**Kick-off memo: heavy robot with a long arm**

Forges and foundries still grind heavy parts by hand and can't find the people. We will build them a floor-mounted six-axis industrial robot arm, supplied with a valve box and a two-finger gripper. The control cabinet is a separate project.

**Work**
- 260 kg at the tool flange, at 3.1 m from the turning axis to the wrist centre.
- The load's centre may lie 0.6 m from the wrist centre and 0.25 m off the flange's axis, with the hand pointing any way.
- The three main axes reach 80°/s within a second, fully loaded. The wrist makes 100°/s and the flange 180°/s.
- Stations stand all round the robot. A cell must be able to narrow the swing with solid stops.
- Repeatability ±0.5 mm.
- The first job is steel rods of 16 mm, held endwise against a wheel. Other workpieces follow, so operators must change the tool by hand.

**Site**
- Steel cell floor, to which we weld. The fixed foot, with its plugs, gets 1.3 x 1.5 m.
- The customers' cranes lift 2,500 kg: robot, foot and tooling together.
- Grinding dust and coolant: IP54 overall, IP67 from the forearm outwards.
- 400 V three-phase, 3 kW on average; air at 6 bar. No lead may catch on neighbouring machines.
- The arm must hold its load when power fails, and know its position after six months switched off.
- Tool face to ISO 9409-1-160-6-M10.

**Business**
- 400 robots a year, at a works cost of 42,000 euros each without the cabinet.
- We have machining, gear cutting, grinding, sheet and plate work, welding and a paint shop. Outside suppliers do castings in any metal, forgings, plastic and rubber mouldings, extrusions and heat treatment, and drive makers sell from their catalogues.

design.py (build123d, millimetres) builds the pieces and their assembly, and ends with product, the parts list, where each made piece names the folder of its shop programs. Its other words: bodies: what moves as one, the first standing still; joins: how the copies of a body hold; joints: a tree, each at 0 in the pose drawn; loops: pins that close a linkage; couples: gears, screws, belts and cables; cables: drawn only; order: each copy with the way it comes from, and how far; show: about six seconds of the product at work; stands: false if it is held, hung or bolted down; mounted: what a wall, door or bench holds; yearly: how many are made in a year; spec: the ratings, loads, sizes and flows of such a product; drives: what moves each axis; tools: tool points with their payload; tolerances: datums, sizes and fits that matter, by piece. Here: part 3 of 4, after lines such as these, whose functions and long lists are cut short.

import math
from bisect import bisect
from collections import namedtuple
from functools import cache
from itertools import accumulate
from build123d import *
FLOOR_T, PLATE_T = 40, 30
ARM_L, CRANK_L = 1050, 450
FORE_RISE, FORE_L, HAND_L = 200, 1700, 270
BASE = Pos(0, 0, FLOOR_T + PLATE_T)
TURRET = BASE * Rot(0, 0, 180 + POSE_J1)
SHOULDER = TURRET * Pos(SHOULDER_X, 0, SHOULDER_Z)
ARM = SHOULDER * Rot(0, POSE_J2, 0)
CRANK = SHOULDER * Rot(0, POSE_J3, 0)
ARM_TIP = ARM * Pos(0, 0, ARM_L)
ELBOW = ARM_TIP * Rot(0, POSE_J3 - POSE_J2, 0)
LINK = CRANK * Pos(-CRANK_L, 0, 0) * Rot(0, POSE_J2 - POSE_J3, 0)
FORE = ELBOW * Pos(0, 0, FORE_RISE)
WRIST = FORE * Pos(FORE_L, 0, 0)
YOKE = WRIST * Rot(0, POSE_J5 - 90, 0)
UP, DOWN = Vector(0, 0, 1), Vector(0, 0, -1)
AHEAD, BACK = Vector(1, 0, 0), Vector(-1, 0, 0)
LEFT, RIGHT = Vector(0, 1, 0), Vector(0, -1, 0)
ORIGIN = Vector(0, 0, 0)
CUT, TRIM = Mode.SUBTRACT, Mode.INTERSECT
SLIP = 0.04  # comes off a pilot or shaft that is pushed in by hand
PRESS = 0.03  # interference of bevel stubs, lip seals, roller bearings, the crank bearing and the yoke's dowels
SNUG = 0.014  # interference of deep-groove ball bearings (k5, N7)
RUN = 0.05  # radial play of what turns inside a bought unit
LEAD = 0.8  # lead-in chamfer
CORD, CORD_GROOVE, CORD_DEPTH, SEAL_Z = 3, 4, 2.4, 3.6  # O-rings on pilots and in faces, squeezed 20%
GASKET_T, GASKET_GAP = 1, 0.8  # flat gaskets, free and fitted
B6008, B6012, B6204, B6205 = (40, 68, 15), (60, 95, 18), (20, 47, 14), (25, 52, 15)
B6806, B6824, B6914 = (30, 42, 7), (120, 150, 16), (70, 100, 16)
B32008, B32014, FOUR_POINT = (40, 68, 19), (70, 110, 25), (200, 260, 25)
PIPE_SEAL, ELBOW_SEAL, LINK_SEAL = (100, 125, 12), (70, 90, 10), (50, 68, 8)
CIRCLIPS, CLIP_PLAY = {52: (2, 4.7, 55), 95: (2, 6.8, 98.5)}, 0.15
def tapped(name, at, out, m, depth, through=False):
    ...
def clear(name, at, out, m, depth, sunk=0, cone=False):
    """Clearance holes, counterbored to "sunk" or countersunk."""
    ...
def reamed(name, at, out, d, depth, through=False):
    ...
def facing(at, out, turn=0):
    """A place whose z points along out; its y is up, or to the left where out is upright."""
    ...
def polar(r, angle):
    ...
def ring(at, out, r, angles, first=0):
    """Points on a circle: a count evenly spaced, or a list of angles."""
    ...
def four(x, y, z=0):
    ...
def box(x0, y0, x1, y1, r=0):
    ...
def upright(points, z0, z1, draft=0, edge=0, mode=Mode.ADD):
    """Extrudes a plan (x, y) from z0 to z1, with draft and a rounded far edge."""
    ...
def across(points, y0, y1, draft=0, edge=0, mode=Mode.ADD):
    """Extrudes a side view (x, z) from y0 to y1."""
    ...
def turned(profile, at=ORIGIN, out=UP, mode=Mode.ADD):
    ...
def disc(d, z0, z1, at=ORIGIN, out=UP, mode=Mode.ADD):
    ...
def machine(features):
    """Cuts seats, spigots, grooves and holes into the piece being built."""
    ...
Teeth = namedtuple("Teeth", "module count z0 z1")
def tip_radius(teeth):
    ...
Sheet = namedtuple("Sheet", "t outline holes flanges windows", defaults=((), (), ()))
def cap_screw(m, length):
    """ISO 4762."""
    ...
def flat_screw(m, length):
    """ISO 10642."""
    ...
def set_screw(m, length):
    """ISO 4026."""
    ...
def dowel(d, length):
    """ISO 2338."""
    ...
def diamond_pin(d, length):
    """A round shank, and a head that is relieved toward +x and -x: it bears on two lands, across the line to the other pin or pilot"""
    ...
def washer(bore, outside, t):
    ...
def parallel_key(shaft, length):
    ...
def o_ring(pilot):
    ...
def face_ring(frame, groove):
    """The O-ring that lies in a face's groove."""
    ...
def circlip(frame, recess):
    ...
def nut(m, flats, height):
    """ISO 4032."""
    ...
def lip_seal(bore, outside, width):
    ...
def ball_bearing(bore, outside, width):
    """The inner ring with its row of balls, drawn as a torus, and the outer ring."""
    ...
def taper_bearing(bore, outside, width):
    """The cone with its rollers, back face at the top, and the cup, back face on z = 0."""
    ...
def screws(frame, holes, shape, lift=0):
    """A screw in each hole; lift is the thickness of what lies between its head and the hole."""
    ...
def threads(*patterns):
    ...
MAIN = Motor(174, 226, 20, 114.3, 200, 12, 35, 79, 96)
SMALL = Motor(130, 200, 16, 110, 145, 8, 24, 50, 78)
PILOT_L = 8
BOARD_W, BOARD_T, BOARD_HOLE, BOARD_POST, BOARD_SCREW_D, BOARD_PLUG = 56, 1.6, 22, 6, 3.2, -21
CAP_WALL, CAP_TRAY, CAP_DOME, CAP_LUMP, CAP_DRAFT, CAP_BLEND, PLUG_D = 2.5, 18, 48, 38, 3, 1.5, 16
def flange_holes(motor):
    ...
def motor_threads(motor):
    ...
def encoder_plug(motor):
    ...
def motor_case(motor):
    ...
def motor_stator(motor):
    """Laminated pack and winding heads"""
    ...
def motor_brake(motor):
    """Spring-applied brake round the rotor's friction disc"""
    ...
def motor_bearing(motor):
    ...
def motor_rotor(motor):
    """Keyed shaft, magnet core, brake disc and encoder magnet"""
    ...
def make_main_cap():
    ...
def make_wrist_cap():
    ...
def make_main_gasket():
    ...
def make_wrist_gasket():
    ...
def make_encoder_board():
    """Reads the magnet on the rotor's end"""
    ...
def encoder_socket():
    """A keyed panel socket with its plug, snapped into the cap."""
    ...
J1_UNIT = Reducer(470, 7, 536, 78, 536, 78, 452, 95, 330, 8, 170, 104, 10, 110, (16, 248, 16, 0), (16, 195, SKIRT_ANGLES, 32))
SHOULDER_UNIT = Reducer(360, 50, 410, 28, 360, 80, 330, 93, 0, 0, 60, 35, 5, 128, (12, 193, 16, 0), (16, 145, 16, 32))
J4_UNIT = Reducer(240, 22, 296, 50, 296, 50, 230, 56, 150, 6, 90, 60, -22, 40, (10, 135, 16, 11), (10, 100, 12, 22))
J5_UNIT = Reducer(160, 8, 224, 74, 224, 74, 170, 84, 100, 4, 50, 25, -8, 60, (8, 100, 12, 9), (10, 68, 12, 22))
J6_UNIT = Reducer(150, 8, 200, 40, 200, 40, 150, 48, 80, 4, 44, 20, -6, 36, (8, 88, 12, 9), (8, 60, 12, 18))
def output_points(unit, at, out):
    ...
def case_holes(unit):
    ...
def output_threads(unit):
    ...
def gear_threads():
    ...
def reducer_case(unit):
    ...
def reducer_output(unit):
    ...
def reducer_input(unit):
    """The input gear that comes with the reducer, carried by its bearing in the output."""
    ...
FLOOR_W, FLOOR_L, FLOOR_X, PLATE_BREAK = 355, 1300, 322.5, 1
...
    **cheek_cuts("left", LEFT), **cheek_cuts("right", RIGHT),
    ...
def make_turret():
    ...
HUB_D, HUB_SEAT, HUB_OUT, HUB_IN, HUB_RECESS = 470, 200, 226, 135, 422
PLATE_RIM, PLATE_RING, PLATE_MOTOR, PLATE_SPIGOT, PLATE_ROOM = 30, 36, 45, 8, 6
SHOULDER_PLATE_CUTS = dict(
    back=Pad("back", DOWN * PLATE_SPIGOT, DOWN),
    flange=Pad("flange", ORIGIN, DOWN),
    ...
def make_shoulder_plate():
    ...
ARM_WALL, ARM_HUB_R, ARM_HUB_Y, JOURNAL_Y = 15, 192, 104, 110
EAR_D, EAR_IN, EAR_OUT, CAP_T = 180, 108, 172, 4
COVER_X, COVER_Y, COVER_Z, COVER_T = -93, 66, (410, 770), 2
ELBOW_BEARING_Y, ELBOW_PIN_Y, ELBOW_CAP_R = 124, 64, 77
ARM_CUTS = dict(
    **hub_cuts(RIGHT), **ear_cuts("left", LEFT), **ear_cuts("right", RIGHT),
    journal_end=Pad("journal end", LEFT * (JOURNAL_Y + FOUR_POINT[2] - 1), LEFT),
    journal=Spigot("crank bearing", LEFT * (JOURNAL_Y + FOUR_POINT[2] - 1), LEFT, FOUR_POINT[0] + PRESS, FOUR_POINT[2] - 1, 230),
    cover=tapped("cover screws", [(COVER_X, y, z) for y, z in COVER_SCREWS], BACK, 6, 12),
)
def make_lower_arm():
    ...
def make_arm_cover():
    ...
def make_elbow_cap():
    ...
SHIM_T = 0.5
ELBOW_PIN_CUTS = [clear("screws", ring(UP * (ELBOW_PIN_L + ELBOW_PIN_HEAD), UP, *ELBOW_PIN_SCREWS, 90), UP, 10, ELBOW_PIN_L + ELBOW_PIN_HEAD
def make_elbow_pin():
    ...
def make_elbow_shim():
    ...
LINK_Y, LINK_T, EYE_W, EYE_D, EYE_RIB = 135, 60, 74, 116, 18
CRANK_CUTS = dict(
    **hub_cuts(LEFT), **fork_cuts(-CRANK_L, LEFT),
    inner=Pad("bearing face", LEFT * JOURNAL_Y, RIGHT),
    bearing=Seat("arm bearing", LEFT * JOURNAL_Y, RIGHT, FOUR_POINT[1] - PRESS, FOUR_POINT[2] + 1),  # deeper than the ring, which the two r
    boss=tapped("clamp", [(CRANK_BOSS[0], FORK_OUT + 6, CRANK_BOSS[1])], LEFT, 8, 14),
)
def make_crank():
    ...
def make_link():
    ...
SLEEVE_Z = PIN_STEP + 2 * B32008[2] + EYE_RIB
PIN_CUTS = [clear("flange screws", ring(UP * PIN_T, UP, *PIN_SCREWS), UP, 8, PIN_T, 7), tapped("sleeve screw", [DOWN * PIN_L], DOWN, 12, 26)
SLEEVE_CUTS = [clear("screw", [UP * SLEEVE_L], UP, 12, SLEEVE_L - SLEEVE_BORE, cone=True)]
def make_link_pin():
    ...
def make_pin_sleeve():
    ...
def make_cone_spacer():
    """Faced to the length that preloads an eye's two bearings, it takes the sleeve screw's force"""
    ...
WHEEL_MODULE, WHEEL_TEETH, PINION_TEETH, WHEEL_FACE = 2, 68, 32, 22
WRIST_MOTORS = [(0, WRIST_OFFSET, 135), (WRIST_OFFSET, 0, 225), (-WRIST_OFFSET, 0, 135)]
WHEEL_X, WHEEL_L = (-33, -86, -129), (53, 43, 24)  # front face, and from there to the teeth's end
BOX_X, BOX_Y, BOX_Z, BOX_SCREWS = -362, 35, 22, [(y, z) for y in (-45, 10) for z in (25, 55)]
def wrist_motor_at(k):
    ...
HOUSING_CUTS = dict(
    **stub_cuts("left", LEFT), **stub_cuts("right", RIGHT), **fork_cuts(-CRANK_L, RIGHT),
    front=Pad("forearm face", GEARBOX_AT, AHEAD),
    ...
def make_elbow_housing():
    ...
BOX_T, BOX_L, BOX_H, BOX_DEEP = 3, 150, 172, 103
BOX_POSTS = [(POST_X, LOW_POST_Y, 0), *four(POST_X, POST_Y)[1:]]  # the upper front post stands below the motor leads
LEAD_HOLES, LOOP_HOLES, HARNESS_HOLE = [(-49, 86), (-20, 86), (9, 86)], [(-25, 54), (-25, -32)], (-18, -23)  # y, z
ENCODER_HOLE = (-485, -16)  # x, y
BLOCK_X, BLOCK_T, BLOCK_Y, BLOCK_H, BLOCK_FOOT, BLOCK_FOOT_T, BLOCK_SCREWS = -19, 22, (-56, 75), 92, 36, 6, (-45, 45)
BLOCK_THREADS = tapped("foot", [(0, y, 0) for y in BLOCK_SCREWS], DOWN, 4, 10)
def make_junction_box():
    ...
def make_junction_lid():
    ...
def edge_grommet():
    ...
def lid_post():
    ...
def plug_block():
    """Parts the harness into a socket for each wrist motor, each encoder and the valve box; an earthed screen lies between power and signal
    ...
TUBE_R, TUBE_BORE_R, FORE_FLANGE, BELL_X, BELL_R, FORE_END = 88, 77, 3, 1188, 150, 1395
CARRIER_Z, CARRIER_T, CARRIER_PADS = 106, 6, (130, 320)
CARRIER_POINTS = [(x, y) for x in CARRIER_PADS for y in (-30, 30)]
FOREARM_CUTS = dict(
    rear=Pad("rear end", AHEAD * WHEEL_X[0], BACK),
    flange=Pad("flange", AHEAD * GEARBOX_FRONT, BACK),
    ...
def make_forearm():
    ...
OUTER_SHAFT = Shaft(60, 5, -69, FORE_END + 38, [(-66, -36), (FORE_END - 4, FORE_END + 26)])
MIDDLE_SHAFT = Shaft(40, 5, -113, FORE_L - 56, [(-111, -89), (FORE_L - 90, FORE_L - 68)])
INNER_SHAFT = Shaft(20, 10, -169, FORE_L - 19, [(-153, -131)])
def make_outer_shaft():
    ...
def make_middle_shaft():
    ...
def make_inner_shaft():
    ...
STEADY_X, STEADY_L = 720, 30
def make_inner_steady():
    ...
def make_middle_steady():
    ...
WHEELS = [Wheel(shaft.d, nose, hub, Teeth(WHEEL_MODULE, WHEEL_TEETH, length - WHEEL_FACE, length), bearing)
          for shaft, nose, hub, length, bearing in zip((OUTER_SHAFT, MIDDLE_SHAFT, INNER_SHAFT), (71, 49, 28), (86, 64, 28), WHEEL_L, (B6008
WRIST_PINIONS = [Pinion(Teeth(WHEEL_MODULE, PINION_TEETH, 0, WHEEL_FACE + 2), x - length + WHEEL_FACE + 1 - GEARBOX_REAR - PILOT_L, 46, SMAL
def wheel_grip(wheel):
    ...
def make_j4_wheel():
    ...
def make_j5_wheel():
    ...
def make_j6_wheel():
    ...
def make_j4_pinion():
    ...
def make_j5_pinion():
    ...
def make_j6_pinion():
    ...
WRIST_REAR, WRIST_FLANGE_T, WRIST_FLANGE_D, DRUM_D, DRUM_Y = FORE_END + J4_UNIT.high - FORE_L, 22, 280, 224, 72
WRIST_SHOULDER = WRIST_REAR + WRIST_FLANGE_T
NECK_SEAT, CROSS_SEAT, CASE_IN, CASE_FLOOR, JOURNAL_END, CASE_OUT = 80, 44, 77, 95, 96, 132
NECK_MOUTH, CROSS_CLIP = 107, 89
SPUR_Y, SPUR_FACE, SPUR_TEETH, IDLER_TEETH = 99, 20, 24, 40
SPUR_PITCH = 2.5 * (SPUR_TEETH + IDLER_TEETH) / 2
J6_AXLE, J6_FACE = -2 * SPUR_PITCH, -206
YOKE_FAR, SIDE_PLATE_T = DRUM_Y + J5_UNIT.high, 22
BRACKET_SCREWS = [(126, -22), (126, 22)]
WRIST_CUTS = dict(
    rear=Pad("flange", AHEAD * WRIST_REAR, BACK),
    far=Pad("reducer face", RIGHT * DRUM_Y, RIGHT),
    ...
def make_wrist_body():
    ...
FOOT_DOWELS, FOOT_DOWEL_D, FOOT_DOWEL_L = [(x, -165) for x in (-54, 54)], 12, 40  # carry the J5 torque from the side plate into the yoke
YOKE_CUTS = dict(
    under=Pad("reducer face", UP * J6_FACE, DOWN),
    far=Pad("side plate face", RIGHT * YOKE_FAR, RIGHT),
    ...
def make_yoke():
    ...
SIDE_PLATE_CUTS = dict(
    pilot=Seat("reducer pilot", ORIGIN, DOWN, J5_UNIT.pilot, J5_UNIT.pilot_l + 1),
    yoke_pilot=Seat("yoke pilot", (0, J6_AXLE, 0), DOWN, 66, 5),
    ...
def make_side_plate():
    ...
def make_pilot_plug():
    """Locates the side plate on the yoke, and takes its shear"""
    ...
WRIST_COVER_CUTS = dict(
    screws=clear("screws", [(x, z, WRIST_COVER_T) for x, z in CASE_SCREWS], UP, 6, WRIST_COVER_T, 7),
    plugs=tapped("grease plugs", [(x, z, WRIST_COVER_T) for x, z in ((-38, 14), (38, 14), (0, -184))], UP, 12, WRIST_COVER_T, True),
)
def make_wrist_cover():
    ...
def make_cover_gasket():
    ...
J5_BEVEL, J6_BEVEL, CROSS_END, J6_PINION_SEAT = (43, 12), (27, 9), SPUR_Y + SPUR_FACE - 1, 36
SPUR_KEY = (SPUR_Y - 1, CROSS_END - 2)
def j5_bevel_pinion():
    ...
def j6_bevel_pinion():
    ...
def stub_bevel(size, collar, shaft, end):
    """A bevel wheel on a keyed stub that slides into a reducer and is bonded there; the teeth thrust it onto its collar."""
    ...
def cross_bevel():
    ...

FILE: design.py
# The spur train under the cover, from the journal's end
SPUR = Teeth(2.5, SPUR_TEETH, SPUR_Y - JOURNAL_END, SPUR_Y - JOURNAL_END + SPUR_FACE)
IDLER = SPUR._replace(count=IDLER_TEETH)
IDLER_SEAT = SPUR.z1 - B6205[2]
SPUR_HUB = CROSS_CLIP - JOURNAL_END
SPUR_PROFILE = [(12.5, SPUR_HUB + 0.5), (13, SPUR_HUB), (17, SPUR_HUB), (17, SPUR.z0), (tip_radius(SPUR), SPUR.z0), (tip_radius(SPUR), SPUR.z1), (12.5, SPUR.z1)]
IDLER_BORE = (B6205[1] - SNUG) / 2
IDLER_PROFILE = [(23, SPUR.z0), (tip_radius(IDLER), SPUR.z0), (tip_radius(IDLER), SPUR.z1), (IDLER_BORE + 0.5, SPUR.z1), (IDLER_BORE, SPUR.z1 - 0.5), (IDLER_BORE, IDLER_SEAT), (23, IDLER_SEAT)]
IDLER_PIN_R = 10.025  # ground, 0.05 tight
IDLER_PIN_PROFILE = [(0, -18), (IDLER_PIN_R - 0.5, -18), (IDLER_PIN_R, -16.5), (IDLER_PIN_R, -2), (15.5, -2), (15.5, IDLER_SEAT), (12.5, IDLER_SEAT), (12.5, SPUR.z1 - 1.5), (12, SPUR.z1 - 1), (0, SPUR.z1 - 1)]
IDLER_PIN_CUTS = [tapped("end screw", [UP * (SPUR.z1 - 1)], UP, 8, 16)]
SPACER_L = CROSS_CLIP - CROSS_SEAT - 2 * B6205[2]
SPACER_PROFILE = box(22, 0, B6205[1] / 2 - 0.05, SPACER_L)
INNER_SPACER_PROFILE = box(B6205[0] / 2 + 0.05, 0, 16.5, SPACER_L)


def make_spur_gear():
    return turned_piece(SPUR_PROFILE, teeth=SPUR, keyed=(25, SPUR_HUB, SPUR.z1))


def make_idler():
    return turned_piece(IDLER_PROFILE, teeth=IDLER)


def make_idler_pin():
    return turned_piece(IDLER_PIN_PROFILE, IDLER_PIN_CUTS)


def make_bearing_spacer():
    return turned_piece(SPACER_PROFILE)


def make_inner_spacer():
    """Takes the end screw's force from one inner ring to the other."""
    return turned_piece(INNER_SPACER_PROFILE)


HOSE_PORTS = [(166, -26), (166, 0), (166, 26)]
HOSE_BRACKET = Sheet(4, box(114, -42, 184, 42, 8), [*((y, z, 6.6) for y, z in BRACKET_SCREWS), *((y, z, 12) for y, z in HOSE_PORTS)])


def make_hose_bracket():
    return sheet_piece(HOSE_BRACKET)


# The flange mates as ISO 9409-1-160-6-M10.
FLANGE_T, TOOL_CIRCLE, TOOL_PILOT, TOOL_PIN_ANGLE = HAND_L + J6_FACE - J6_UNIT.high, 160, 100, 90
TOOL_FLANGE_PROFILE = [(40, 0.5), (40.5, 0), (97, 0), (100, 3), (100, FLANGE_T - LEAD), (100 - LEAD, FLANGE_T), (TOOL_PILOT / 2 + LEAD, FLANGE_T), (TOOL_PILOT / 2, FLANGE_T - LEAD), (TOOL_PILOT / 2, FLANGE_T - 6), (40, FLANGE_T - 6)]
TOOL_FLANGE_CUTS = dict(
    reducer=clear("reducer screws", output_points(J6_UNIT, UP * FLANGE_T, UP), UP, 8, FLANGE_T, 9),
    tool=tapped("tool screws", ring(UP * FLANGE_T, UP, TOOL_CIRCLE / 2, 6), UP, 10, FLANGE_T, True),
    dowel=reamed("dowel", ring(UP * FLANGE_T, UP, TOOL_CIRCLE / 2, [TOOL_PIN_ANGLE]), UP, 10, 10),
)


def make_tool_flange():
    return turned_piece(TOOL_FLANGE_PROFILE, TOOL_FLANGE_CUTS.values())


# ================================================================ tooling
ADAPTER_T, ADAPTER_L, CHANGER_L, CHANGER_EARS, CHANGER_SCREWS = 24, 78, 93, (88, 56), (52, 6, 30)
ADAPTER_PROFILE = [(30, -5), (TOOL_PILOT / 2 - LEAD, -5), (TOOL_PILOT / 2 - SLIP / 2, LEAD - 5), (TOOL_PILOT / 2 - SLIP / 2, 0), (104, 0), (105, 1), (105, ADAPTER_T - 1), (104, ADAPTER_T), (70, ADAPTER_T), (70, ADAPTER_L - 1), (69, ADAPTER_L), (30 + LEAD, ADAPTER_L), (30, ADAPTER_L - LEAD)]
ADAPTER_CUTS = dict(
    flange=clear("flange screws", ring(UP * ADAPTER_T, UP, TOOL_CIRCLE / 2, 6), UP, 10, ADAPTER_T),
    changer=tapped("changer screws", ring(UP * ADAPTER_L, UP, *CHANGER_SCREWS), UP, 10, 24),
    dowel=reamed("dowel", ring(ORIGIN, UP, TOOL_CIRCLE / 2, [TOOL_PIN_ANGLE]), DOWN, 10, 11),
)
CHANGER_CUTS = dict(
    adapter=clear("adapter screws", ring(UP * CHANGER_L, UP, *CHANGER_SCREWS), UP, 10, CHANGER_L, 53),
    gripper=clear("gripper screws", four(*CHANGER_EARS, 52), DOWN, 8, CHANGER_L - 52),
)
GRIPPER_THREADS = tapped("flange", four(*CHANGER_EARS), DOWN, 8, 20)
JAW_X, JAW_L, JAW_Z, JAW_STROKE, FINGER_W, ROD_D = 36, 60, 190, 22, 40, 16
FINGER_SCREWS, FINGER_FOOT, FINGER_FACE, FINGER_L, GRIP_L = [(82, -10), (82, 10)], 22, 6, 115, 36
VEE_X = ROD_D / 2 * math.sqrt(2)  # the bottom of the 90 degree groove that takes the rod
JAW_THREADS = tapped("finger", [(x, y, JAW_Z) for x, y in FINGER_SCREWS], UP, 10, 18)
FINGER_SIDE = [(40, 0), (96, 0), (96, FINGER_FOOT), (68, FINGER_FOOT, 6.5), (65, 47, 20), (28, FINGER_L, 4), (FINGER_FACE, FINGER_L), (FINGER_FACE, FINGER_L - GRIP_L), (34, 56, 15)]
KNOB_AT = (50, 42)
FINGER_CUTS = [clear("screws", [(x, FINGER_FOOT, -y) for x, y in FINGER_SCREWS], LEFT, 10, FINGER_FOOT), tapped("knobs", [(*KNOB_AT, FINGER_W / 2)], UP, 8, FINGER_W, True)]


def make_tool_adapter():
    return turned_piece(ADAPTER_PROFILE, ADAPTER_CUTS.values())


def make_finger():
    with BuildPart() as finger:
        upright(FINGER_SIDE, -FINGER_W / 2, FINGER_W / 2)
        across([(VEE_X, 0), (0, VEE_X), (0, -VEE_X)], FINGER_L - GRIP_L - 10, FINGER_L, mode=CUT)
        machine(FINGER_CUTS)
    return finger.part


@cache
def finger_knob():
    """Clamps the inserts that other workpieces need."""
    with BuildPart() as knob:
        turned([(0, -16), (3.4, -16), (4, -15.4), (4, 0), (12, 0), (12, 4), (20, 6, 2), (20, 22, 4), (0, 22)])
    return knob.part


@cache
def tool_changer():
    with BuildPart() as changer:
        turned([(0, -5), (29.98, -5), (29.98, 0), (92, 0, 2), (92, 32), (84, 32), (84, 52), (0, 52)])
        upright(box(-60, 60, 60, 122, 20), 32, 40)
        upright(box(-102, -70, 102, 70, 12), 52, CHANGER_L)
        upright(box(-44, 84, 44, 114, 3), 4, 32)
        for angle in range(120, 200, 20):
            disc(18, 80, 95, UP * 16, Vector(*polar(1, 180 - angle)))
        for x in (20, 55):
            disc(20, 60, 76, (x, 0, 72), LEFT)
        machine(CHANGER_CUTS.values())
    return changer.part


@cache
def gripper_body():
    with BuildPart() as body:
        upright(box(-102, -70, 102, 70, 4), 0, 14)
        upright(box(-91, -61, 91, 61, 5), 14, 124)
        upright(box(-125, -56, 125, 56, 3), 124, JAW_Z - 4)
        for side in (1, -1):
            upright(box(-2, side * 58, 2, side * 62), 14, 124, mode=CUT)
            ends = side * JAW_X, side * (JAW_X + JAW_L + JAW_STROKE)
            upright(box(ends[0], -32, ends[1], 32), 140, 170, mode=CUT)
            upright(box(ends[0], -20, ends[1], 20), 170, JAW_Z, mode=CUT)
            disc(14, 58, 66, (side * 45, 0, 100), LEFT)
        machine([GRIPPER_THREADS])
    return body.part


@cache
def gripper_jaw():
    with BuildPart() as jaw:
        upright(box(JAW_X, RUN - 32, JAW_X + JAW_L, 32 - RUN), 140 + RUN, 170 - RUN)
        upright(box(JAW_X, RUN - 20, JAW_X + JAW_L, 20 - RUN), 160, JAW_Z)
        machine([JAW_THREADS])
    return jaw.part


@cache
def workpiece():
    with BuildPart() as rod:
        turned([(0, 0), (ROD_D / 2, 0), (ROD_D / 2, 246, 6), (15, 254), (15, 260), (0, 260)])
    return rod.part


VALVE_X, VALVE_L, VALVE_W, VALVE_H = 350, 400, 200, 120
VALVE_EARS = four(VALVE_L / 2 + 12, 60)
CARRIER = Sheet(CARRIER_T, box(90, -85, 680, 85, 10))
CARRIER_CUTS = dict(
    pads=clear("pad screws", [(x, y, CARRIER_T) for x, y in CARRIER_POINTS], UP, 8, CARRIER_T, cone=True),
    box=tapped("valve box", [(VALVE_X + x, y, CARRIER_T) for x, y, _ in VALVE_EARS], UP, 6, CARRIER_T, True),
)
VALVE_CUTS = clear("ears", [(x, y, 3) for x, y, _ in VALVE_EARS], UP, 6, 3)
VALVE_IN, VALVE_OUT = [(-10, 55), (20, 68)], [(30, 22), (-22, 22), (4, 22)]  # y, z


def make_carrier_plate():
    return sheet_piece(CARRIER, CARRIER_CUTS.values())


@cache
def valve_box():
    x, y = VALVE_L / 2, VALVE_W / 2
    with BuildPart() as case:
        upright(box(-x, -y, x, y, 4), 0, VALVE_H - 14)
        upright(box(-x - 2, -y - 2, x + 2, y + 2, 6), VALVE_H - 14, VALVE_H, edge=3)
        upright(box(-x - 24, -75, x + 24, 75, 6), 0, 3)
        upright(box(1.5 - x, 1.5 - y, x - 1.5, y - 1.5, 3), 3, VALVE_H - 2, mode=CUT)
        for way, ports, d in ((BACK, VALVE_IN, 17), (AHEAD, VALVE_OUT, 11)):
            for port in ports:
                disc(d + 7, x - 1, x + 18, (0, *port), way)
                disc(d, x - 3, x + 18, (0, *port), way, CUT)
        machine([VALVE_CUTS])
    return case.part


@cache
def valve_island():
    with BuildPart() as island:
        upright(box(-80, -60, 80, 80, 3), 3, 34)
        for k in range(4):
            upright(box(-70 + 36 * k, -55, -38 + 36 * k, 75, 2), 34, 78)
    return island.part


# ================================================================ where the pieces sit
SIDES = (LEFT, RIGHT)
PANEL_AT = BASE * facing((PANEL_X, 0, PANEL_Z), AHEAD)
PANEL_TOP = PANEL_AT * Pos(0, 0, PANEL_T)
BATTERY_AT = PANEL_TOP * Pos(BATTERY_Y, 0, 0)
STOP_AT = BASE * Pos(0, 0, STOP_Z)
GEAR_AT = TURRET * Pos(0, 0, GEAR_Z) * Rot(0, 0, J1_ANGLE)

MOTOR_PLATE_AT = TURRET * Pos(J1_AT + UP * PEDESTAL_TOP) * Rot(0, 0, J1_TURN)
DOWELS = turret_points(SKIRT_TOP - 15, DOWEL_ANGLES)
GUARD_AT = TURRET * facing((0, GUARD_Y, DOME_TOP), LEFT)
ARM_COVER_AT = ARM * facing(AHEAD * COVER_X, BACK)
CLAMPS = [GUARD_AT * Pos(*GUARD_CLAMP) * Rot(180, 0, 0), ARM_COVER_AT * Pos(*ARM_CLAMP) * Rot(180, 0, 0)]
LEAD_CLAMPS = [*(TURRET * facing(TURRET_CUTS[f"leads_{side}"].at[0], way) for side, way in zip(("left", "right"), SIDES)), GUARD_AT * Pos(*GUARD_LEAD_CLAMP, GUARD.t) * Rot(0, 0, GUARD_LEAD_TILT)]
HUBS = [ARM * facing(RIGHT * HUB_SEAT, RIGHT), CRANK * facing(LEFT * HUB_SEAT, LEFT)]
CARRIERS = [SHOULDER * facing(way * HUB_SEAT, way) for way in (RIGHT, LEFT)]
PLATES = [SHOULDER * facing(way * CHEEK_FACE, way) for way in (RIGHT, LEFT)]
MAIN_AT = [MOTOR_PLATE_AT * Pos(0, 0, MOTOR_PLATE_T) * Rot(0, 0, 180), *(plate * Pos(0, 0, PLATE_MOTOR) for plate in PLATES)]
SMALL_AT = [ELBOW * facing(wrist_motor_at(k), BACK, WRIST_MOTORS[k][2]) for k in range(3)]
MOTORS = [(MAIN, at) for at in MAIN_AT] + [(SMALL, at) for at in SMALL_AT]
# Each pinion is turned so that a gap faces its wheel.
MAIN_ROTORS = [MAIN_AT[0] * Rot(0, 0, J1_ANGLE - J1_TURN + 180 / J1_TEETH.count), *MAIN_AT[1:]]
SMALL_ROTORS = [at * Rot(0, 0, 180 / PINION_TEETH) for at in SMALL_AT]
PINIONS = [(pinion, at * Pos(0, 0, -PILOT_L - pinion.length)) for pinion, at in zip((J1_PINION, *WRIST_PINIONS), (MAIN_ROTORS[0], *SMALL_ROTORS))]
PIVOTS = [LINK * Pos(0, LINK_Y, z) for z in (0, ARM_L)]
LINK_PINS = [CRANK * facing(CRANK_CUTS["pin"].at, LEFT), ELBOW * facing(HOUSING_CUTS["pin"].at, RIGHT)]
SLEEVES = [pin * facing(DOWN * SLEEVE_Z, DOWN) for pin in LINK_PINS]
ELBOW_PINS = [ELBOW * facing(way * (ELBOW_PIN_Y + SHIM_T), way) for way in SIDES]
BOX_AT = ELBOW * facing((BOX_X - BOX_L / 2, BOX_Y, BOX_Z), RIGHT)
BLOCK_AT = BOX_AT * Pos(BLOCK_X, 0, BOX_T)
SHAFTS = [(shaft, FORE * facing(AHEAD * shaft.front, BACK)) for shaft in (OUTER_SHAFT, MIDDLE_SHAFT, INNER_SHAFT)]
WHEELS_AT = [FORE * facing(AHEAD * x, BACK) for x in WHEEL_X]
STEADY_AT = FORE * facing(AHEAD * STEADY_X, AHEAD)
J4_AT = FORE * facing(AHEAD * FORE_END, AHEAD)
J5_AT, J5_OUT = (link * facing(RIGHT * DRUM_Y, RIGHT) for link in (WRIST, YOKE))
J6_AT = YOKE * facing(UP * J6_FACE, DOWN)
NECK_AT = WRIST * facing(ORIGIN, BACK)
CROSS_AT = [YOKE * facing(UP * z, LEFT) for z in (0, J6_AXLE)]
IDLER_AT = YOKE * facing((0, JOURNAL_END, -SPUR_PITCH), LEFT, 180 / IDLER_TEETH)
SIDE_PLATE_AT = YOKE * facing(RIGHT * YOKE_FAR, RIGHT)
COVER_AT = YOKE * facing(LEFT * (CASE_OUT + GASKET_GAP), LEFT)
FLANGE_AT = J6_AT * Pos(0, 0, J6_UNIT.high)
ADAPTER_AT = FLANGE_AT * Pos(0, 0, FLANGE_T)
CHANGER_AT = ADAPTER_AT * Pos(0, 0, ADAPTER_L)
GRIPPER_AT = CHANGER_AT * Pos(0, 0, CHANGER_L)
JAWS = [GRIPPER_AT * Rot(0, 0, turn) for turn in (0, 180)]
FINGERS = [jaw * Pos(0, 0, JAW_Z) * Rot(90, 0, 0) for jaw in JAWS]
CARRIER_AT = FORE * Pos(0, 0, CARRIER_Z)
VALVE_AT = CARRIER_AT * Pos(VALVE_X, 0, CARRIER_T)


def at(frame, z):
    return frame * Pos(0, 0, z)


def shaft_key(k, which):
    shaft, frame = SHAFTS[k]
    start, end = shaft.keys[which]
    return at(frame, shaft.front - end) * parallel_key(shaft.d, end - start)


if __name__ == "__main__":
    floor_plate, shoulder_plate, elbow_pin, elbow_cap, link_pin, pin_sleeve = make_floor_plate(), make_shoulder_plate(), make_elbow_pin(), make_elbow_cap(), make_link_pin(), make_pin_sleeve()
    main_cap, wrist_cap, board, spur_gear, spacer, finger = make_main_cap(), make_wrist_cap(), make_encoder_board(), make_spur_gear(), make_bearing_spacer(), make_finger()
    cone_spacer, inner_spacer, elbow_shim, main_gasket, wrist_gasket = make_cone_spacer(), make_inner_spacer(), make_elbow_shim(), make_main_gasket(), make_wrist_gasket()
    assembly = Compound(children=[
        *[Rot(0, 0, turn) * Pos(-FLOOR_X, 0, 0) * floor_plate for turn in (0, 180)],  # Floor plate
        Pos(0, 0, FLOOR_T) * make_base_plate(),  # Base plate-1
        *screws(Pos(0, 0, FLOOR_T), PLATE_CUTS["floor"], cap_screw(20, 60)),  # Plate bolt
        BASE * make_base(),  # Base-1
        *screws(BASE, BASE_CUTS["feet"], cap_screw(20, 55)),  # Foot bolt
        at(PANEL_AT, -PANEL_GASKET_T) * make_panel_gasket(),  # Panel gasket-1
        PANEL_AT * make_connector_panel(),  # Connector panel-1
        *screws(BASE, BASE_CUTS["panel"], cap_screw(6, 14), PANEL_GASKET_T + PANEL_T),  # Panel screw
        *[PANEL_TOP * Pos(y, 0, 0) * panel_socket() for y in SOCKET_Y],  # Panel socket
        *screws(PANEL_AT, PANEL_CUTS["sockets"], cap_screw(4, 8), 4),  # Socket screw
        *[PANEL_TOP * Pos(y, 0, 0) * cable_hood() for y in SOCKET_Y],  # Cable plug
        PANEL_TOP * Pos(*EARTH_AT) * washer(6.4, 14, LUG_T),  # Earth lug-1
        *screws(PANEL_AT, PANEL_CUTS["earth"], cap_screw(6, 12), LUG_T),  # Earth screw
        PANEL_AT * facing((*EARTH_AT, 0), DOWN) * nut(6, 10, 5.2),  # Earth nut-1
        PANEL_TOP * Pos(*AIR_AT) * grommet(20, PANEL_T, 12),  # Air grommet-1
        BATTERY_AT * battery_case(),  # Battery case-1
        *[BATTERY_AT * Pos(p) * facing(UP * z, end) * cell() for p, (z, end) in zip(four(CELL_PITCH, CELL_PITCH), 2 * [(3 - CELL_L, UP), (3, DOWN)])],  # Cell
        at(BATTERY_AT, 3) * battery_lid(),  # Battery lid-1
        *screws(PANEL_AT, PANEL_CUTS["battery"], cap_screw(4, 10), 6),  # Battery screw
        STOP_AT * make_stop_block(),  # Stop block-1
        *screws(STOP_AT, STOP_CUTS["bolts"], cap_screw(20, 60)),  # Stop bolt
        STOP_AT * Pos(STOP_POST, 0, STOP_H) * stop_buffer(),  # Stop buffer-1
        STOP_AT * facing(AHEAD * (STOP_END + STOP_GUARD.t), BACK, 90) * make_stop_guard(),  # Stop guard-1
        *screws(STOP_AT, STOP_CUTS["guard"], cap_screw(8, 16), STOP_GUARD.t),  # Stop guard screw
        face_ring(BASE, BASE_CUTS["pipe_groove"]),  # Pipe flange seal-1
        at(BASE, PIPE_Z) * make_cable_pipe(),  # Cable pipe-1
        *screws(at(BASE, PIPE_Z), PIPE_CUTS[0], cap_screw(6, 16)),  # Pipe screw
        at(BASE, BASE_TOP) * reducer_case(J1_UNIT),  # J1 reducer case-1
        at(TURRET, BASE_TOP) * reducer_output(J1_UNIT),  # J1 reducer output-1
        at(GEAR_AT, -J1_UNIT.top) * reducer_input(J1_UNIT),  # J1 reducer input-1
        at(BASE, BASE_TOP - SEAL_Z) * o_ring(J1_UNIT.spigot),  # Base seal-1
        at(TURRET, SKIRT_FOOT + SEAL_Z) * o_ring(J1_UNIT.pilot),  # Skirt seal-1
        *screws(at(BASE, BASE_TOP), case_holes(J1_UNIT), cap_screw(16, 110)),  # J1 case screw
        GEAR_AT * make_centre_gear(),  # Centre gear-1
        *screws(GEAR_AT, CENTRE_CUTS[0], cap_screw(8, 70)),  # Centre gear screw
        at(TURRET, GEAR_ROOF) * ball_bearing(*B6824)[0],  # Gear bearing inner-1
        at(TURRET, GEAR_ROOF) * ball_bearing(*B6824)[1],  # Gear bearing outer-1
        TURRET * make_skirt(),  # Skirt-1
        *screws(TURRET, SKIRT_CUTS["reducer"], cap_screw(16, 50)),  # Skirt screw
        at(TURRET, DOME_TOP - PIPE_SEAL[2]) * lip_seal(*PIPE_SEAL),  # Pipe seal-1
        TURRET * Pos(DOWELS[0]) * dowel(12, 30),  # Turret dowel-1
        TURRET * Pos(DOWELS[1]) * Rot(0, 0, sum(DOWEL_ANGLES) / 2 + 90) * diamond_pin(12, 30),  # Turret diamond pin-1
        TURRET * make_turret(),  # Turret-1
        *screws(TURRET, TURRET_CUTS["rear"], cap_screw(16, 70)),  # Turret screw
        *screws(TURRET, TURRET_CUTS["front"], cap_screw(16, 120)),  # Turret front screw
        *screws(TURRET, SKIRT_CUTS["grease"], set_screw(10, 12)),  # Port plug
        face_ring(TURRET, SKIRT_CUTS["plate_groove"]),  # Pedestal seal-1
        MOTOR_PLATE_AT * make_motor_plate(),  # Motor plate-1
        *screws(MOTOR_PLATE_AT, MOTOR_PLATE_CUTS["pedestal"], cap_screw(8, 30)),  # Motor plate screw
        GUARD_AT * make_cable_guard(),  # Cable guard-1
        *screws(TURRET, SKIRT_CUTS["guard"], cap_screw(8, 16), GUARD.t),  # Guard screw
        *[place * harness_clamp() for place in CLAMPS],  # Harness clamp
        *screws(GUARD_AT, GUARD_CUTS[0], flat_screw(6, 12)),  # Guard clamp screw
        CLAMPS[1] * facing(DOWN * COVER_T, DOWN) * cap_screw(6, 10),  # Cover clamp screw-1
        *[place * lead_clamp() for place in LEAD_CLAMPS],  # Lead clamp
        *[at(place, CLAMP_BAND) * cap_screw(6, 12) for place in LEAD_CLAMPS],  # Lead clamp screw

        *[place * motor_case(MAIN) for place in MAIN_AT],  # Main motor case
        *[place * motor_stator(MAIN) for place in MAIN_AT],  # Main stator
        *[place * motor_brake(MAIN) for place in MAIN_AT],  # Main brake
        *[at(place, z) * motor_bearing(MAIN) for place in MAIN_AT for z in (4, MAIN.length - 34)],  # Main rotor bearing
        *[place * motor_rotor(MAIN) for place in MAIN_ROTORS],  # Main rotor
        *[at(place, -PILOT_L / 2) * o_ring(MAIN.pilot) for place in MAIN_AT],  # Main motor seal
        *[s for place in MAIN_AT for s in screws(place, flange_holes(MAIN), cap_screw(12, 40))],  # Main motor screw
        *[at(place, MAIN.length + (GASKET_GAP - GASKET_T) / 2) * main_gasket for place in MAIN_AT],  # Main gasket
        *[at(place, MAIN.length + GASKET_GAP) * main_cap for place in MAIN_AT],  # Main cap
        *[place * motor_case(SMALL) for place in SMALL_AT],  # Wrist motor case
        *[place * motor_stator(SMALL) for place in SMALL_AT],  # Wrist stator
        *[place * motor_brake(SMALL) for place in SMALL_AT],  # Wrist brake
        *[at(place, z) * motor_bearing(SMALL) for place in SMALL_AT for z in (4, SMALL.length - 34)],  # Wrist rotor bearing
        *[place * motor_rotor(SMALL) for place in SMALL_ROTORS],  # Wrist rotor
        *[at(place, -PILOT_L / 2) * o_ring(SMALL.pilot) for place in SMALL_AT],  # Wrist motor seal
        *[s for place in SMALL_AT for s in screws(place, flange_holes(SMALL), cap_screw(8, 30))],  # Wrist motor screw
        *[at(place, SMALL.length + (GASKET_GAP - GASKET_T) / 2) * wrist_gasket for place in SMALL_AT],  # Wrist gasket
        *[at(place, SMALL.length + GASKET_GAP) * wrist_cap for place in SMALL_AT],  # Wrist cap
        *[at(place, motor.length + BOARD_POST) * board for motor, place in MOTORS],  # Encoder board
        *[s for motor, place in MOTORS for s in screws(place, motor_threads(motor)[0], cap_screw(3, 8), BOARD_T)],  # Board screw
        *[s for motor, place in MOTORS for s in screws(place, motor_threads(motor)[1], cap_screw(4, 10), GASKET_GAP + CAP_WALL)],  # Cap screw
        *[place * Pos(encoder_plug(motor)) * encoder_socket() for motor, place in MOTORS],  # Encoder socket
        PINIONS[0][1] * make_j1_pinion(),  # J1 pinion-1
        PINIONS[1][1] * make_j4_pinion(),  # J4 pinion-1
        PINIONS[2][1] * make_j5_pinion(),  # J5 pinion-1
        PINIONS[3][1] * make_j6_pinion(),  # J6 pinion-1
        *[s for pinion, place in PINIONS for s in screws(place, pinion_screw(pinion), set_screw(6, 10), -1.01)],  # Pinion set screw

        ARM * make_lower_arm(),  # Lower arm-1
        CRANK * make_crank(),  # Crank-1
        ARM * facing(LEFT * JOURNAL_Y, LEFT) * ball_bearing(*FOUR_POINT)[0],  # Crank bearing inner-1
        ARM * facing(LEFT * JOURNAL_Y, LEFT) * ball_bearing(*FOUR_POINT)[1],  # Crank bearing outer-1
        *[hub * reducer_case(SHOULDER_UNIT) for hub in HUBS],  # Shoulder reducer case
        *[place * reducer_output(SHOULDER_UNIT) for place in CARRIERS],  # Shoulder reducer carrier
        *[place * reducer_input(SHOULDER_UNIT) for place in CARRIERS],  # Shoulder input gear
        *[at(hub, -SEAL_Z) * o_ring(SHOULDER_UNIT.spigot) for hub in HUBS],  # Hub seal
        *[s for hub in HUBS for s in screws(hub, case_holes(SHOULDER_UNIT), cap_screw(12, 50))],  # Hub screw
        *[place * shoulder_plate for place in PLATES],  # Shoulder plate
        *[face_ring(place, SHOULDER_PLATE_CUTS["groove"]) for place in PLATES],  # Carrier seal
        *[s for place in PLATES for s in screws(place, SHOULDER_PLATE_CUTS["grease"], set_screw(10, 12))],  # Port plug
        *[s for place in PLATES for s in screws(place, SHOULDER_PLATE_CUTS["cheek"], cap_screw(12, 40))],  # Cheek screw
        *[s for place in PLATES for s in screws(place, SHOULDER_PLATE_CUTS["reducer"], cap_screw(16, 65))],  # Carrier screw
        ARM_COVER_AT * make_arm_cover(),  # Arm cover-1
        *screws(ARM, ARM_CUTS["cover"], cap_screw(6, 12), COVER_T),  # Arm cover screw

        ELBOW * make_elbow_housing(),  # Elbow housing-1
        *[ARM_TIP * facing(way * (EAR_IN + 3), way) * lip_seal(*ELBOW_SEAL) for way in SIDES],  # Elbow seal
        *[ARM_TIP * facing(way * ELBOW_BEARING_Y, way) * taper_bearing(*B32014)[0] for way in SIDES],  # Elbow cone
        *[ARM_TIP * facing(way * ELBOW_BEARING_Y, way) * taper_bearing(*B32014)[1] for way in SIDES],  # Elbow cup
        *[at(place, -SHIM_T) * elbow_shim for place in ELBOW_PINS],  # Elbow shim
        *[place * elbow_pin for place in ELBOW_PINS],  # Elbow pin
        *[s for place in ELBOW_PINS for s in screws(place, ELBOW_PIN_CUTS[0], cap_screw(10, 100))],  # Elbow pin screw
        *[face_ring(ARM, ARM_CUTS[f"groove_{side}"]) for side in ("left", "right")],  # Elbow cap seal
        *[ARM_TIP * facing(way * EAR_OUT, way) * elbow_cap for way in SIDES],  # Elbow cap
        *[s for side in ("left", "right") for s in screws(ARM, ARM_CUTS[f"cap_{side}"], cap_screw(6, 14), CAP_T)],  # Elbow cap screw
        *[s for k in (0, 1) for s in screws(ELBOW, HOUSING_CUTS[f"grease_{k}"], washer(12.2, 18, 1.5))],  # Plug washer
        *[s for k in (0, 1) for s in screws(ELBOW, HOUSING_CUTS[f"grease_{k}"], cap_screw(12, 16), 1.5)],  # Grease plug
        face_ring(ELBOW, HOUSING_CUTS["groove"]),  # Forearm seal-1
        PIVOTS[0] * make_link(),  # Link-1
        *[pivot * facing(way * (EYE_RIB / 2), way) * taper_bearing(*B32008)[0] for pivot in PIVOTS for way in SIDES],  # Link cone
        *[pivot * facing(way * (EYE_RIB / 2), way) * taper_bearing(*B32008)[1] for pivot in PIVOTS for way in SIDES],  # Link cup
        *[pivot * facing(ORIGIN, LEFT) * cone_spacer for pivot in PIVOTS],  # Cone spacer
        *[pivot * facing(way * (EYE_W / 2), -way) * lip_seal(*LINK_SEAL) for pivot in PIVOTS for way in SIDES],  # Link seal
        *[place * link_pin for place in LINK_PINS],  # Link pin
        *[s for place in LINK_PINS for s in screws(place, PIN_CUTS[0], cap_screw(8, 18))],  # Link pin screw
        *[place * pin_sleeve for place in SLEEVES],  # Pin sleeve
        *[s for place in SLEEVES for s in screws(place, SLEEVE_CUTS[0], flat_screw(12, 40))],  # Sleeve screw

        BOX_AT * make_junction_box(),  # Junction box-1
        *[BOX_AT * Pos(x, y, BOX_T) * lid_post() for x, y, _ in BOX_POSTS],  # Lid post
        *[BOX_AT * facing(p, DOWN) * cap_screw(5, 10) for p in BOX_POSTS],  # Post screw
        BLOCK_AT * plug_block(),  # Plug block-1
        *screws(BLOCK_AT, BLOCK_THREADS, cap_screw(4, 10), BOX_T),  # Block screw
        *screws(ELBOW, HOUSING_CUTS["box"], cap_screw(6, 14), BOX_T),  # Box screw
        *[ELBOW * facing((BOX_X - BOX_L, *p), BACK) * grommet(20, BOX_T, 14) for p in LOOP_HOLES],  # Grommet
        *[ELBOW * facing((BOX_X, *p), AHEAD) * grommet(20, BOX_T, 14) for p in LEAD_HOLES],  # Grommet
        ELBOW * Pos(*ENCODER_HOLE, BOX_Z + BOX_H / 2) * grommet(20, BOX_T, 14),  # Grommet-6
        ELBOW * facing((BOX_X, *HARNESS_HOLE), AHEAD) * edge_grommet(),  # Edge grommet-1
        at(BOX_AT, BOX_DEEP) * make_junction_lid(),  # Junction lid-1
        *[BOX_AT * Pos(x, y, BOX_DEEP + BOX_T) * cap_screw(5, 10) for x, y, _ in BOX_POSTS],  # Post screw

        FORE * make_forearm(),  # Forearm-1
        *screws(FORE, FOREARM_CUTS["housing"], washer(13, 20, 2)),  # Forearm washer
        *screws(FORE, FOREARM_CUTS["housing"], cap_screw(12, 50), 2),  # Forearm screw
        SHAFTS[0][1] * make_outer_shaft(),  # Outer shaft-1
        SHAFTS[1][1] * make_middle_shaft(),  # Middle shaft-1
        SHAFTS[2][1] * make_inner_shaft(),  # Inner shaft-1
        STEADY_AT * make_middle_steady(),  # Middle steady-1
        STEADY_AT * make_inner_steady(),  # Inner steady-1
        *[shaft_key(0, which) for which in (0, 1)],  # Outer key
        *[shaft_key(1, which) for which in (0, 1)],  # Middle key
        shaft_key(2, 0),  # Inner key-1
        WHEELS_AT[0] * make_j4_wheel(),  # J4 wheel-1
        WHEELS_AT[1] * make_j5_wheel(),  # J5 wheel-1
        WHEELS_AT[2] * make_j6_wheel(),  # J6 wheel-1
        *[place * ball_bearing(*B6012)[0] for place in (at(WHEELS_AT[0], -B6012[2]), at(NECK_AT, NECK_SEAT))],  # Bearing 6012 inner
        *[place * ball_bearing(*B6012)[1] for place in (at(WHEELS_AT[0], -B6012[2]), at(NECK_AT, NECK_SEAT))],  # Bearing 6012 outer
        at(WHEELS_AT[1], -B6008[2]) * ball_bearing(*B6008)[0],  # Bearing 6008 inner-1
        at(WHEELS_AT[1], -B6008[2]) * ball_bearing(*B6008)[1],  # Bearing 6008 outer-1
        *[at(WHEELS_AT[2], z) * ball_bearing(*B6204)[0] for z in (-B6204[2], wheel_grip(WHEELS[2]))],  # Bearing 6204 inner
        *[at(WHEELS_AT[2], z) * ball_bearing(*B6204)[1] for z in (-B6204[2], wheel_grip(WHEELS[2]))],  # Bearing 6204 outer

        J4_AT * reducer_case(J4_UNIT),  # J4 reducer case-1
        J4_AT * reducer_output(J4_UNIT),  # J4 reducer output-1
        J4_AT * Rot(0, 0, 180) * reducer_input(J4_UNIT),  # J4 reducer input-1
        at(J4_AT, -SEAL_Z) * o_ring(J4_UNIT.spigot),  # J4 seal-1
        *screws(J4_AT, case_holes(J4_UNIT), cap_screw(10, 60)),  # J4 case screw
        WRIST * make_wrist_body(),  # Wrist body-1
        face_ring(WRIST, WRIST_CUTS["groove"]),  # Wrist seal-1
        *screws(WRIST, WRIST_CUTS["j4"], cap_screw(10, 40)),  # Wrist screw
        WRIST * facing(AHEAD * WRIST_SHOULDER, AHEAD) * make_hose_bracket(),  # Hose bracket-1
        *screws(WRIST, WRIST_CUTS["bracket"], cap_screw(6, 14), HOSE_BRACKET.t),  # Bracket screw
        *[WRIST * facing((WRIST_SHOULDER, *port), BACK) * grommet(12, HOSE_BRACKET.t, 8) for port in HOSE_PORTS],  # Hose grommet
        NECK_AT * j5_bevel_pinion(),  # J5 bevel pinion-1
        YOKE * facing(ORIGIN, RIGHT) * stub_bevel(J5_BEVEL, DRUM_Y + J5_UNIT.low, J5_UNIT.bore, 128),  # J5 bevel wheel-1
        NECK_AT * j6_bevel_pinion(),  # J6 bevel pinion-1
        at(NECK_AT, J6_PINION_SEAT) * ball_bearing(*B6806)[0],  # Bearing 6806 inner-1
        at(NECK_AT, J6_PINION_SEAT) * ball_bearing(*B6806)[1],  # Bearing 6806 outer-1
        *[place * cross_bevel() for place in CROSS_AT],  # Cross bevel
        *[at(place, y) * ball_bearing(*B6205)[0] for place in CROSS_AT for y in (CROSS_SEAT, CROSS_CLIP - B6205[2])],  # Bearing 6205 inner
        *[at(place, y) * ball_bearing(*B6205)[1] for place in CROSS_AT for y in (CROSS_SEAT, CROSS_CLIP - B6205[2])],  # Bearing 6205 outer
        *[at(place, CROSS_SEAT + B6205[2]) * spacer for place in CROSS_AT],  # Bearing spacer
        *[at(place, CROSS_SEAT + B6205[2]) * inner_spacer for place in CROSS_AT],  # Inner spacer
        *[circlip(frame, cuts["cross_clip"]) for frame, cuts in ((WRIST, WRIST_CUTS), (YOKE, YOKE_CUTS))],  # Cross circlip
        circlip(WRIST, WRIST_CUTS["neck_clip"]),  # Neck circlip-1
        *[at(place, SPUR_KEY[0]) * parallel_key(25, SPUR_KEY[1] - SPUR_KEY[0]) for place in CROSS_AT],  # Spur key
        *[at(place, JOURNAL_END) * spur_gear for place in CROSS_AT],  # Spur gear
        IDLER_AT * make_idler_pin(),  # Idler pin-1
        at(IDLER_AT, IDLER_SEAT) * ball_bearing(*B6205)[0],  # Bearing 6205 inner-5
        at(IDLER_AT, IDLER_SEAT) * ball_bearing(*B6205)[1],  # Bearing 6205 outer-5
        IDLER_AT * make_idler(),  # Idler-1
        *[at(place, SPUR.z1) * washer(9, 32, 3) for place in (at(CROSS_AT[0], JOURNAL_END), at(CROSS_AT[1], JOURNAL_END), IDLER_AT)],  # End washer
        *[at(place, SPUR.z1 + 3) * cap_screw(8, 18) for place in (at(CROSS_AT[0], JOURNAL_END), at(CROSS_AT[1], JOURNAL_END), IDLER_AT)],  # End screw
        J5_AT * reducer_case(J5_UNIT),  # J5 reducer case-1

        J5_OUT * reducer_output(J5_UNIT),  # J5 reducer output-1
        J5_OUT * reducer_input(J5_UNIT),  # J5 reducer input-1
        at(J5_AT, -SEAL_Z) * o_ring(J5_UNIT.spigot),  # J5 seal-1
        *screws(J5_AT, case_holes(J5_UNIT), cap_screw(8, 80)),  # J5 case screw
        YOKE * make_yoke(),  # Yoke-1
        at(CROSS_AT[0], JOURNAL_END - B6914[2]) * ball_bearing(*B6914)[0],  # Yoke bearing inner-1
        at(CROSS_AT[0], JOURNAL_END - B6914[2]) * ball_bearing(*B6914)[1],  # Yoke bearing outer-1
        SIDE_PLATE_AT * Pos(0, J6_AXLE, -5.5) * make_pilot_plug(),  # Pilot plug-1
        SIDE_PLATE_AT * make_side_plate(),  # Side plate-1
        face_ring(SIDE_PLATE_AT, SIDE_PLATE_CUTS["groove"]),  # Yoke seal-1
        *screws(SIDE_PLATE_AT, SIDE_PLATE_CUTS["reducer"], cap_screw(10, 30)),  # Side plate screw
        *screws(SIDE_PLATE_AT, SIDE_PLATE_CUTS["yoke"], cap_screw(12, 30)),  # Yoke screw
        *screws(SIDE_PLATE_AT, SIDE_PLATE_CUTS["dowels"], dowel(FOOT_DOWEL_D + PRESS, FOOT_DOWEL_L), -SIDE_PLATE_T),  # Yoke dowel
        at(COVER_AT, -(GASKET_GAP + GASKET_T) / 2) * make_cover_gasket(),  # Cover gasket-1
        COVER_AT * make_wrist_cover(),  # Wrist cover-1
        *screws(COVER_AT, WRIST_COVER_CUTS["screws"], cap_screw(6, 16)),  # Wrist cover screw
        *screws(COVER_AT, WRIST_COVER_CUTS["plugs"], set_screw(12, 12)),  # Cover plug
        YOKE * facing(UP * J6_AXLE, DOWN) * stub_bevel(J6_BEVEL, J6_AXLE - J6_FACE + J6_UNIT.low, J6_UNIT.bore, 80),  # J6 input bevel-1
        J6_AT * reducer_case(J6_UNIT),  # J6 reducer case-1
        J6_AT * reducer_output(J6_UNIT),  # J6 reducer output-1
        J6_AT * reducer_input(J6_UNIT),  # J6 reducer input-1
        at(J6_AT, -SEAL_Z) * o_ring(J6_UNIT.spigot),  # J6 seal-1
        *screws(J6_AT, case_holes(J6_UNIT), cap_screw(8, 45)),  # J6 case screw
        FLANGE_AT * make_tool_flange(),  # Tool flange-1
        *screws(FLANGE_AT, TOOL_FLANGE_CUTS["reducer"], cap_screw(8, 22)),  # Flange screw

        *screws(FLANGE_AT, TOOL_FLANGE_CUTS["dowel"], Rot(0, 0, TOOL_PIN_ANGLE) * diamond_pin(10, 20), -10),  # Tool dowel
        ADAPTER_AT * make_tool_adapter(),  # Tool adapter-1
        *screws(ADAPTER_AT, ADAPTER_CUTS["flange"], cap_screw(10, 40)),  # Adapter screw
        CHANGER_AT * tool_changer(),  # Tool changer-1
        *screws(CHANGER_AT, CHANGER_CUTS["adapter"], cap_screw(10, 60)),  # Changer screw
        GRIPPER_AT * gripper_body(),  # Gripper body-1
        *screws(CHANGER_AT, CHANGER_CUTS["gripper"], cap_screw(8, 55)),  # Gripper screw
        *[jaw * gripper_jaw() for jaw in JAWS],  # Gripper jaw
        *[place * finger for place in FINGERS],  # Finger
        *[s for place in FINGERS for s in screws(place, FINGER_CUTS[0], cap_screw(10, 35))],  # Finger screw
        *[place * Pos(*KNOB_AT) * facing(way * (FINGER_W / 2), way) * finger_knob() for place in FINGERS for way in (UP, DOWN)],  # Finger knob
        at(GRIPPER_AT, JAW_Z + FINGER_L - GRIP_L - 2) * workpiece(),  # Workpiece-1
        CARRIER_AT * make_carrier_plate(),  # Carrier plate-1
        *screws(CARRIER_AT, CARRIER_CUTS["pads"], flat_screw(8, 20)),  # Carrier plate screw
        VALVE_AT * valve_box(),  # Valve box-1
        VALVE_AT * valve_island(),  # Valve island-1
        *screws(VALVE_AT, VALVE_CUTS, cap_screw(6, 10)),  # Valve box screw
    ])


# ================================================================ the product
YELLOW, GREY, RED, BLACK, DARK = "#ecd21c paint", "#62645e paint", "#b8222a plastic", "#141414 paint", "blackened steel"
IRON, PLATE, SHEET, GEAR_STEEL, PIN_STEEL, ALLOY = "ductile iron", "mild steel S235", "steel DC01", "case-hardening steel 16MnCr5", "alloy steel 42CrMo4", "aluminium 6061-T6"
MADE = {
    "Floor plate": (PLATE, "#6e6c6a paint"), "Base plate": (PLATE, "zinc steel"), "Base": ("cast iron", GREY), "Connector panel": (PLATE, GREY),
    "Stop block": (PLATE, DARK), "Stop guard": (PLATE, GREY), "Cable pipe": ("steel C45", DARK), "Centre gear": (GEAR_STEEL, "steel"),
    "Skirt": (IRON, YELLOW), "Turret": (IRON, YELLOW), "Motor plate": (PLATE, YELLOW), "Cable guard": (PLATE, YELLOW),
    "Main cap": ("PBT-GF30", RED), "Wrist cap": ("PBT-GF30", RED), "Encoder board": ("FR4", "green"),
    **{f"{name} gasket": ("rubber NBR", "black rubber") for name in ("Main", "Wrist", "Cover", "Panel")},
    **{f"J{k} pinion": (GEAR_STEEL, "steel") for k in (1, 4, 5, 6)}, **{f"J{k} wheel": (GEAR_STEEL, "steel") for k in (4, 5, 6)},
    "Lower arm": (IRON, YELLOW), "Crank": (IRON, YELLOW), "Shoulder plate": (IRON, YELLOW), "Arm cover": (SHEET, YELLOW),
    "Elbow housing": (IRON, YELLOW), "Elbow pin": (PIN_STEEL, "steel"), "Elbow shim": (SHEET, "steel"), "Elbow cap": (PLATE, "#4a4a4e paint"),
    "Link": (IRON, YELLOW), "Link pin": (PIN_STEEL, DARK), "Pin sleeve": (PIN_STEEL, "zinc steel"), "Cone spacer": ("steel C45", "steel"),
    "Junction box": (PLATE, YELLOW), "Junction lid": (PLATE, YELLOW), "Forearm": ("aluminium A356", YELLOW),
    **{f"{name} shaft": ("hardened shaft steel", "steel") for name in ("Outer", "Middle", "Inner")}, **{f"{name} steady": ("phosphor bronze", "bronze") for name in ("Middle", "Inner")},
    "Wrist body": (IRON, YELLOW), "Hose bracket": (PLATE, "zinc steel"), "Bearing spacer": ("steel C45", "steel"), "Inner spacer": ("steel C45", "steel"),
    "Spur gear": (GEAR_STEEL, "steel"), "Idler": (GEAR_STEEL, "steel"), "Idler pin": (PIN_STEEL, "steel"),
    "Yoke": (IRON, YELLOW), "Pilot plug": ("steel C45", "steel"), "Side plate": (PLATE, YELLOW), "Wrist cover": (ALLOY, YELLOW),
    "Tool flange": (PIN_STEEL, DARK), "Tool adapter": (ALLOY, "aluminium"), "Finger": ("aluminium 7075-T6", "aluminium"), "Carrier plate": (ALLOY, "aluminium"),
}
SCREWS = {
    "Plate bolt": "20x60", "Foot bolt": "20x55", "Panel screw": "6x14", "Socket screw": "4x8", "Earth screw": "6x12", "Battery screw": "4x10", "Stop bolt": "20x60",
    "Stop guard screw": "8x16", "Pipe screw": "6x16", "J1 case screw": "16x110", "Centre gear screw": "8x70", "Skirt screw": "16x50", "Turret screw": "16x70",
    "Turret front screw": "16x120", "Motor plate screw": "8x30", "Guard screw": "8x16", "Cover clamp screw": "6x10", "Lead clamp screw": "6x12", "Main motor screw": "12x40", "Wrist motor screw": "8x30", "Board screw": "3x8",
    "Cap screw": "4x10", "Hub screw": "12x50", "Cheek screw": "12x40", "Carrier screw": "16x65", "Arm cover screw": "6x12", "Elbow pin screw": "10x100",
    "Elbow cap screw": "6x14", "Grease plug": "12x16", "Link pin screw": "8x18", "Post screw": "5x10", "Block screw": "4x10", "Box screw": "6x14", "Forearm screw": "12x50",
    "J4 case screw": "10x60", "Wrist screw": "10x40", "Bracket screw": "6x14", "End screw": "8x18", "J5 case screw": "8x80", "Side plate screw": "10x30", "Yoke screw": "12x30",
    "Wrist cover screw": "6x16", "J6 case screw": "8x45", "Flange screw": "8x22", "Adapter screw": "10x40", "Changer screw": "10x60", "Gripper screw": "8x55",
    "Finger screw": "10x35", "Valve box screw": "6x10",
}
SEALED_PILOTS = {"Base seal": J1_UNIT.spigot, "Skirt seal": J1_UNIT.pilot, "Main motor seal": MAIN.pilot, "Wrist motor seal": SMALL.pilot, "Hub seal": SHOULDER_UNIT.spigot,
                 "J4 seal": J4_UNIT.spigot, "J5 seal": J5_UNIT.spigot, "J6 seal": J6_UNIT.spigot}
SEALED_FACES = {"Pipe flange seal": BASE_CUTS["pipe_groove"], "Pedestal seal": SKIRT_CUTS["plate_groove"], "Carrier seal": SHOULDER_PLATE_CUTS["groove"], "Elbow cap seal": ARM_CUTS["groove_left"],
                "Forearm seal": HOUSING_CUTS["groove"], "Wrist seal": WRIST_CUTS["groove"], "Yoke seal": SIDE_PLATE_CUTS["groove"]}
J1_RATIO, SHOULDER_RATIO, WRIST_RATIO, J6_RATIO = 59, 228, 89, 52


def bought(name, grams, finish="steel", material="steel", **more):
    return {"bought": name, "grams": grams, "finish": finish, "material": material, **more}


def motor_parts(prefix, motor, name, grams):
    return {
        f"{prefix} motor case": bought(name, grams[0], BLACK, "aluminium", threads=threads(*motor_threads(motor))),
        f"{prefix} stator": bought(name, grams[1], "copper"), f"{prefix} rotor": bought(name, grams[2]),
        f"{prefix} brake": bought(name, grams[3], DARK), f"{prefix} rotor bearing": bought(name, grams[4]),
    }


def reducer_parts(names, unit, name, grams):
    return {
        names[0]: bought(name, grams[0], BLACK),
        names[1]: bought(name, grams[1], DARK, threads=threads(output_threads(unit))),
        names[2]: bought(name, grams[2], threads=threads(gear_threads()) if unit is J1_UNIT else []),
    }


def unit_names(axis):
    return [f"{axis} reducer {part}" for part in ("case", "output", "input")]


def rings(prefix, name, grams, parts=("inner", "outer"), share=0.5):
    return {f"{prefix} {part}": bought(name, round(grams * each)) for part, each in zip(parts, (share, 1 - share))}


SHOULDER_PARTS = ["Shoulder reducer case", "Shoulder reducer carrier", "Shoulder input gear"]
J5_BEVELS, J6_BEVELS = (f"zerol bevel gearbox set 1:1, {r} teeth, module 2, lapped as a pair" for r, _ in (J5_BEVEL, J6_BEVEL))
GRIPPER = "parallel gripper with a pneumatic cylinder for each jaw, 3 kN at 6 bar, with grip lock and air ports in its flange"
SOCKET, BATTERY, VALVES = "heavy-duty connector size 16B, modular, keyed, 400 V 40 A", "battery case for 4 D cells, 6 V, with 1 A fuse", "valve box with 4-station valve island 24 V 6 W"
PLUG_BLOCK = "modular plug block with keyed plugs, IP67; power 400 V 25 A a pole: inlet of 18 poles, 3 sockets of 6; signals 30 V 2 A a pole: inlet of 30 poles, 3 sockets of 6, 1 of 12"
# Screws are of class 12.9, set with threadlocker; port and cover plugs are set with thread sealant.
PIECES = {
    **{name: {"folder": name.lower().replace(" ", "_"), "material": material, "finish": finish} for name, (material, finish) in MADE.items()},
    **{name: {"bought": f"ISO4762 M{size}", "finish": DARK} for name, size in SCREWS.items()},
    **{name: {"bought": f"ORING {pilot - 2 * CORD_DEPTH:g}x{CORD}", "material": "rubber NBR"} for name, pilot in SEALED_PILOTS.items()},
    **{name: {"bought": f"ORING {groove.d - CORD:g}x{CORD}", "material": "rubber NBR"} for name, groove in SEALED_FACES.items()},
    **{name: bought(f"circlip for a bore, {bore} x {CIRCLIPS[bore][0]}", grams, DARK, "spring steel", flexible=True) for name, bore, grams in (("Cross circlip", B6205[1], 8), ("Neck circlip", B6012[1], 28))},
    "Sleeve screw": {"bought": "ISO10642 M12x40"}, "Carrier plate screw": {"bought": "ISO10642 M8x20"}, "Guard clamp screw": {"bought": "ISO10642 M6x12"},
    "Earth nut": {"bought": "ISO4032 M6"}, "Earth lug": bought("ring terminal M6 for 10 mm2, toothed", 2, "copper", "copper"), "Port plug": {"bought": "ISO4026 M10x12", "finish": DARK},
    "Forearm washer": bought("hardened washer ISO 7092 13 x 20 x 2", 3, DARK), "Plug washer": bought("copper washer DIN 7603 12 x 18 x 1.5", 2, "copper", "copper"),
    "Harness clamp": bought("rubber-lined cable clamp 56 with M6 foot", 70, "zinc steel", threads=threads(CLAMP_THREAD)), "Lead clamp": bought("rubber-lined cable clamp 27, DIN 3016", 25, DARK),
    "Edge grommet": bought("rubber grommet 60 x 55, for 3 mm sheet", 10, "black rubber", "rubber"),
    "Pinion set screw": {"bought": "ISO4026 M6x10"}, "Cover plug": {"bought": "ISO4026 M12x12", "finish": DARK},
    "Turret dowel": {"bought": "ISO2338 12x30"}, "Turret diamond pin": bought("hardened diamond locating pin 12 x 30", 21), "Tool dowel": bought("hardened diamond locating pin 10 x 20", 10),
    "Yoke dowel": bought(f"hardened dowel pin {FOOT_DOWEL_D} x {FOOT_DOWEL_L}, ground {PRESS} oversize", 35),
    "End washer": bought("shaft end washer 9 x 32 x 3", 17),
    "Outer key": bought("parallel key DIN 6885 10x6x30", 13), "Middle key": bought("parallel key DIN 6885 10x6x22", 9),
    "Inner key": bought("parallel key DIN 6885 6x6x22", 6), "Spur key": bought("parallel key DIN 6885 8x7x18", 7),
    **motor_parts("Main", MAIN, "AC servo motor 400 V 5.5 kW, 40 N m at stall, to 4000 rpm, with 90 V brake 50 N m", (8000, 12500, 8000, 4000, 300)),
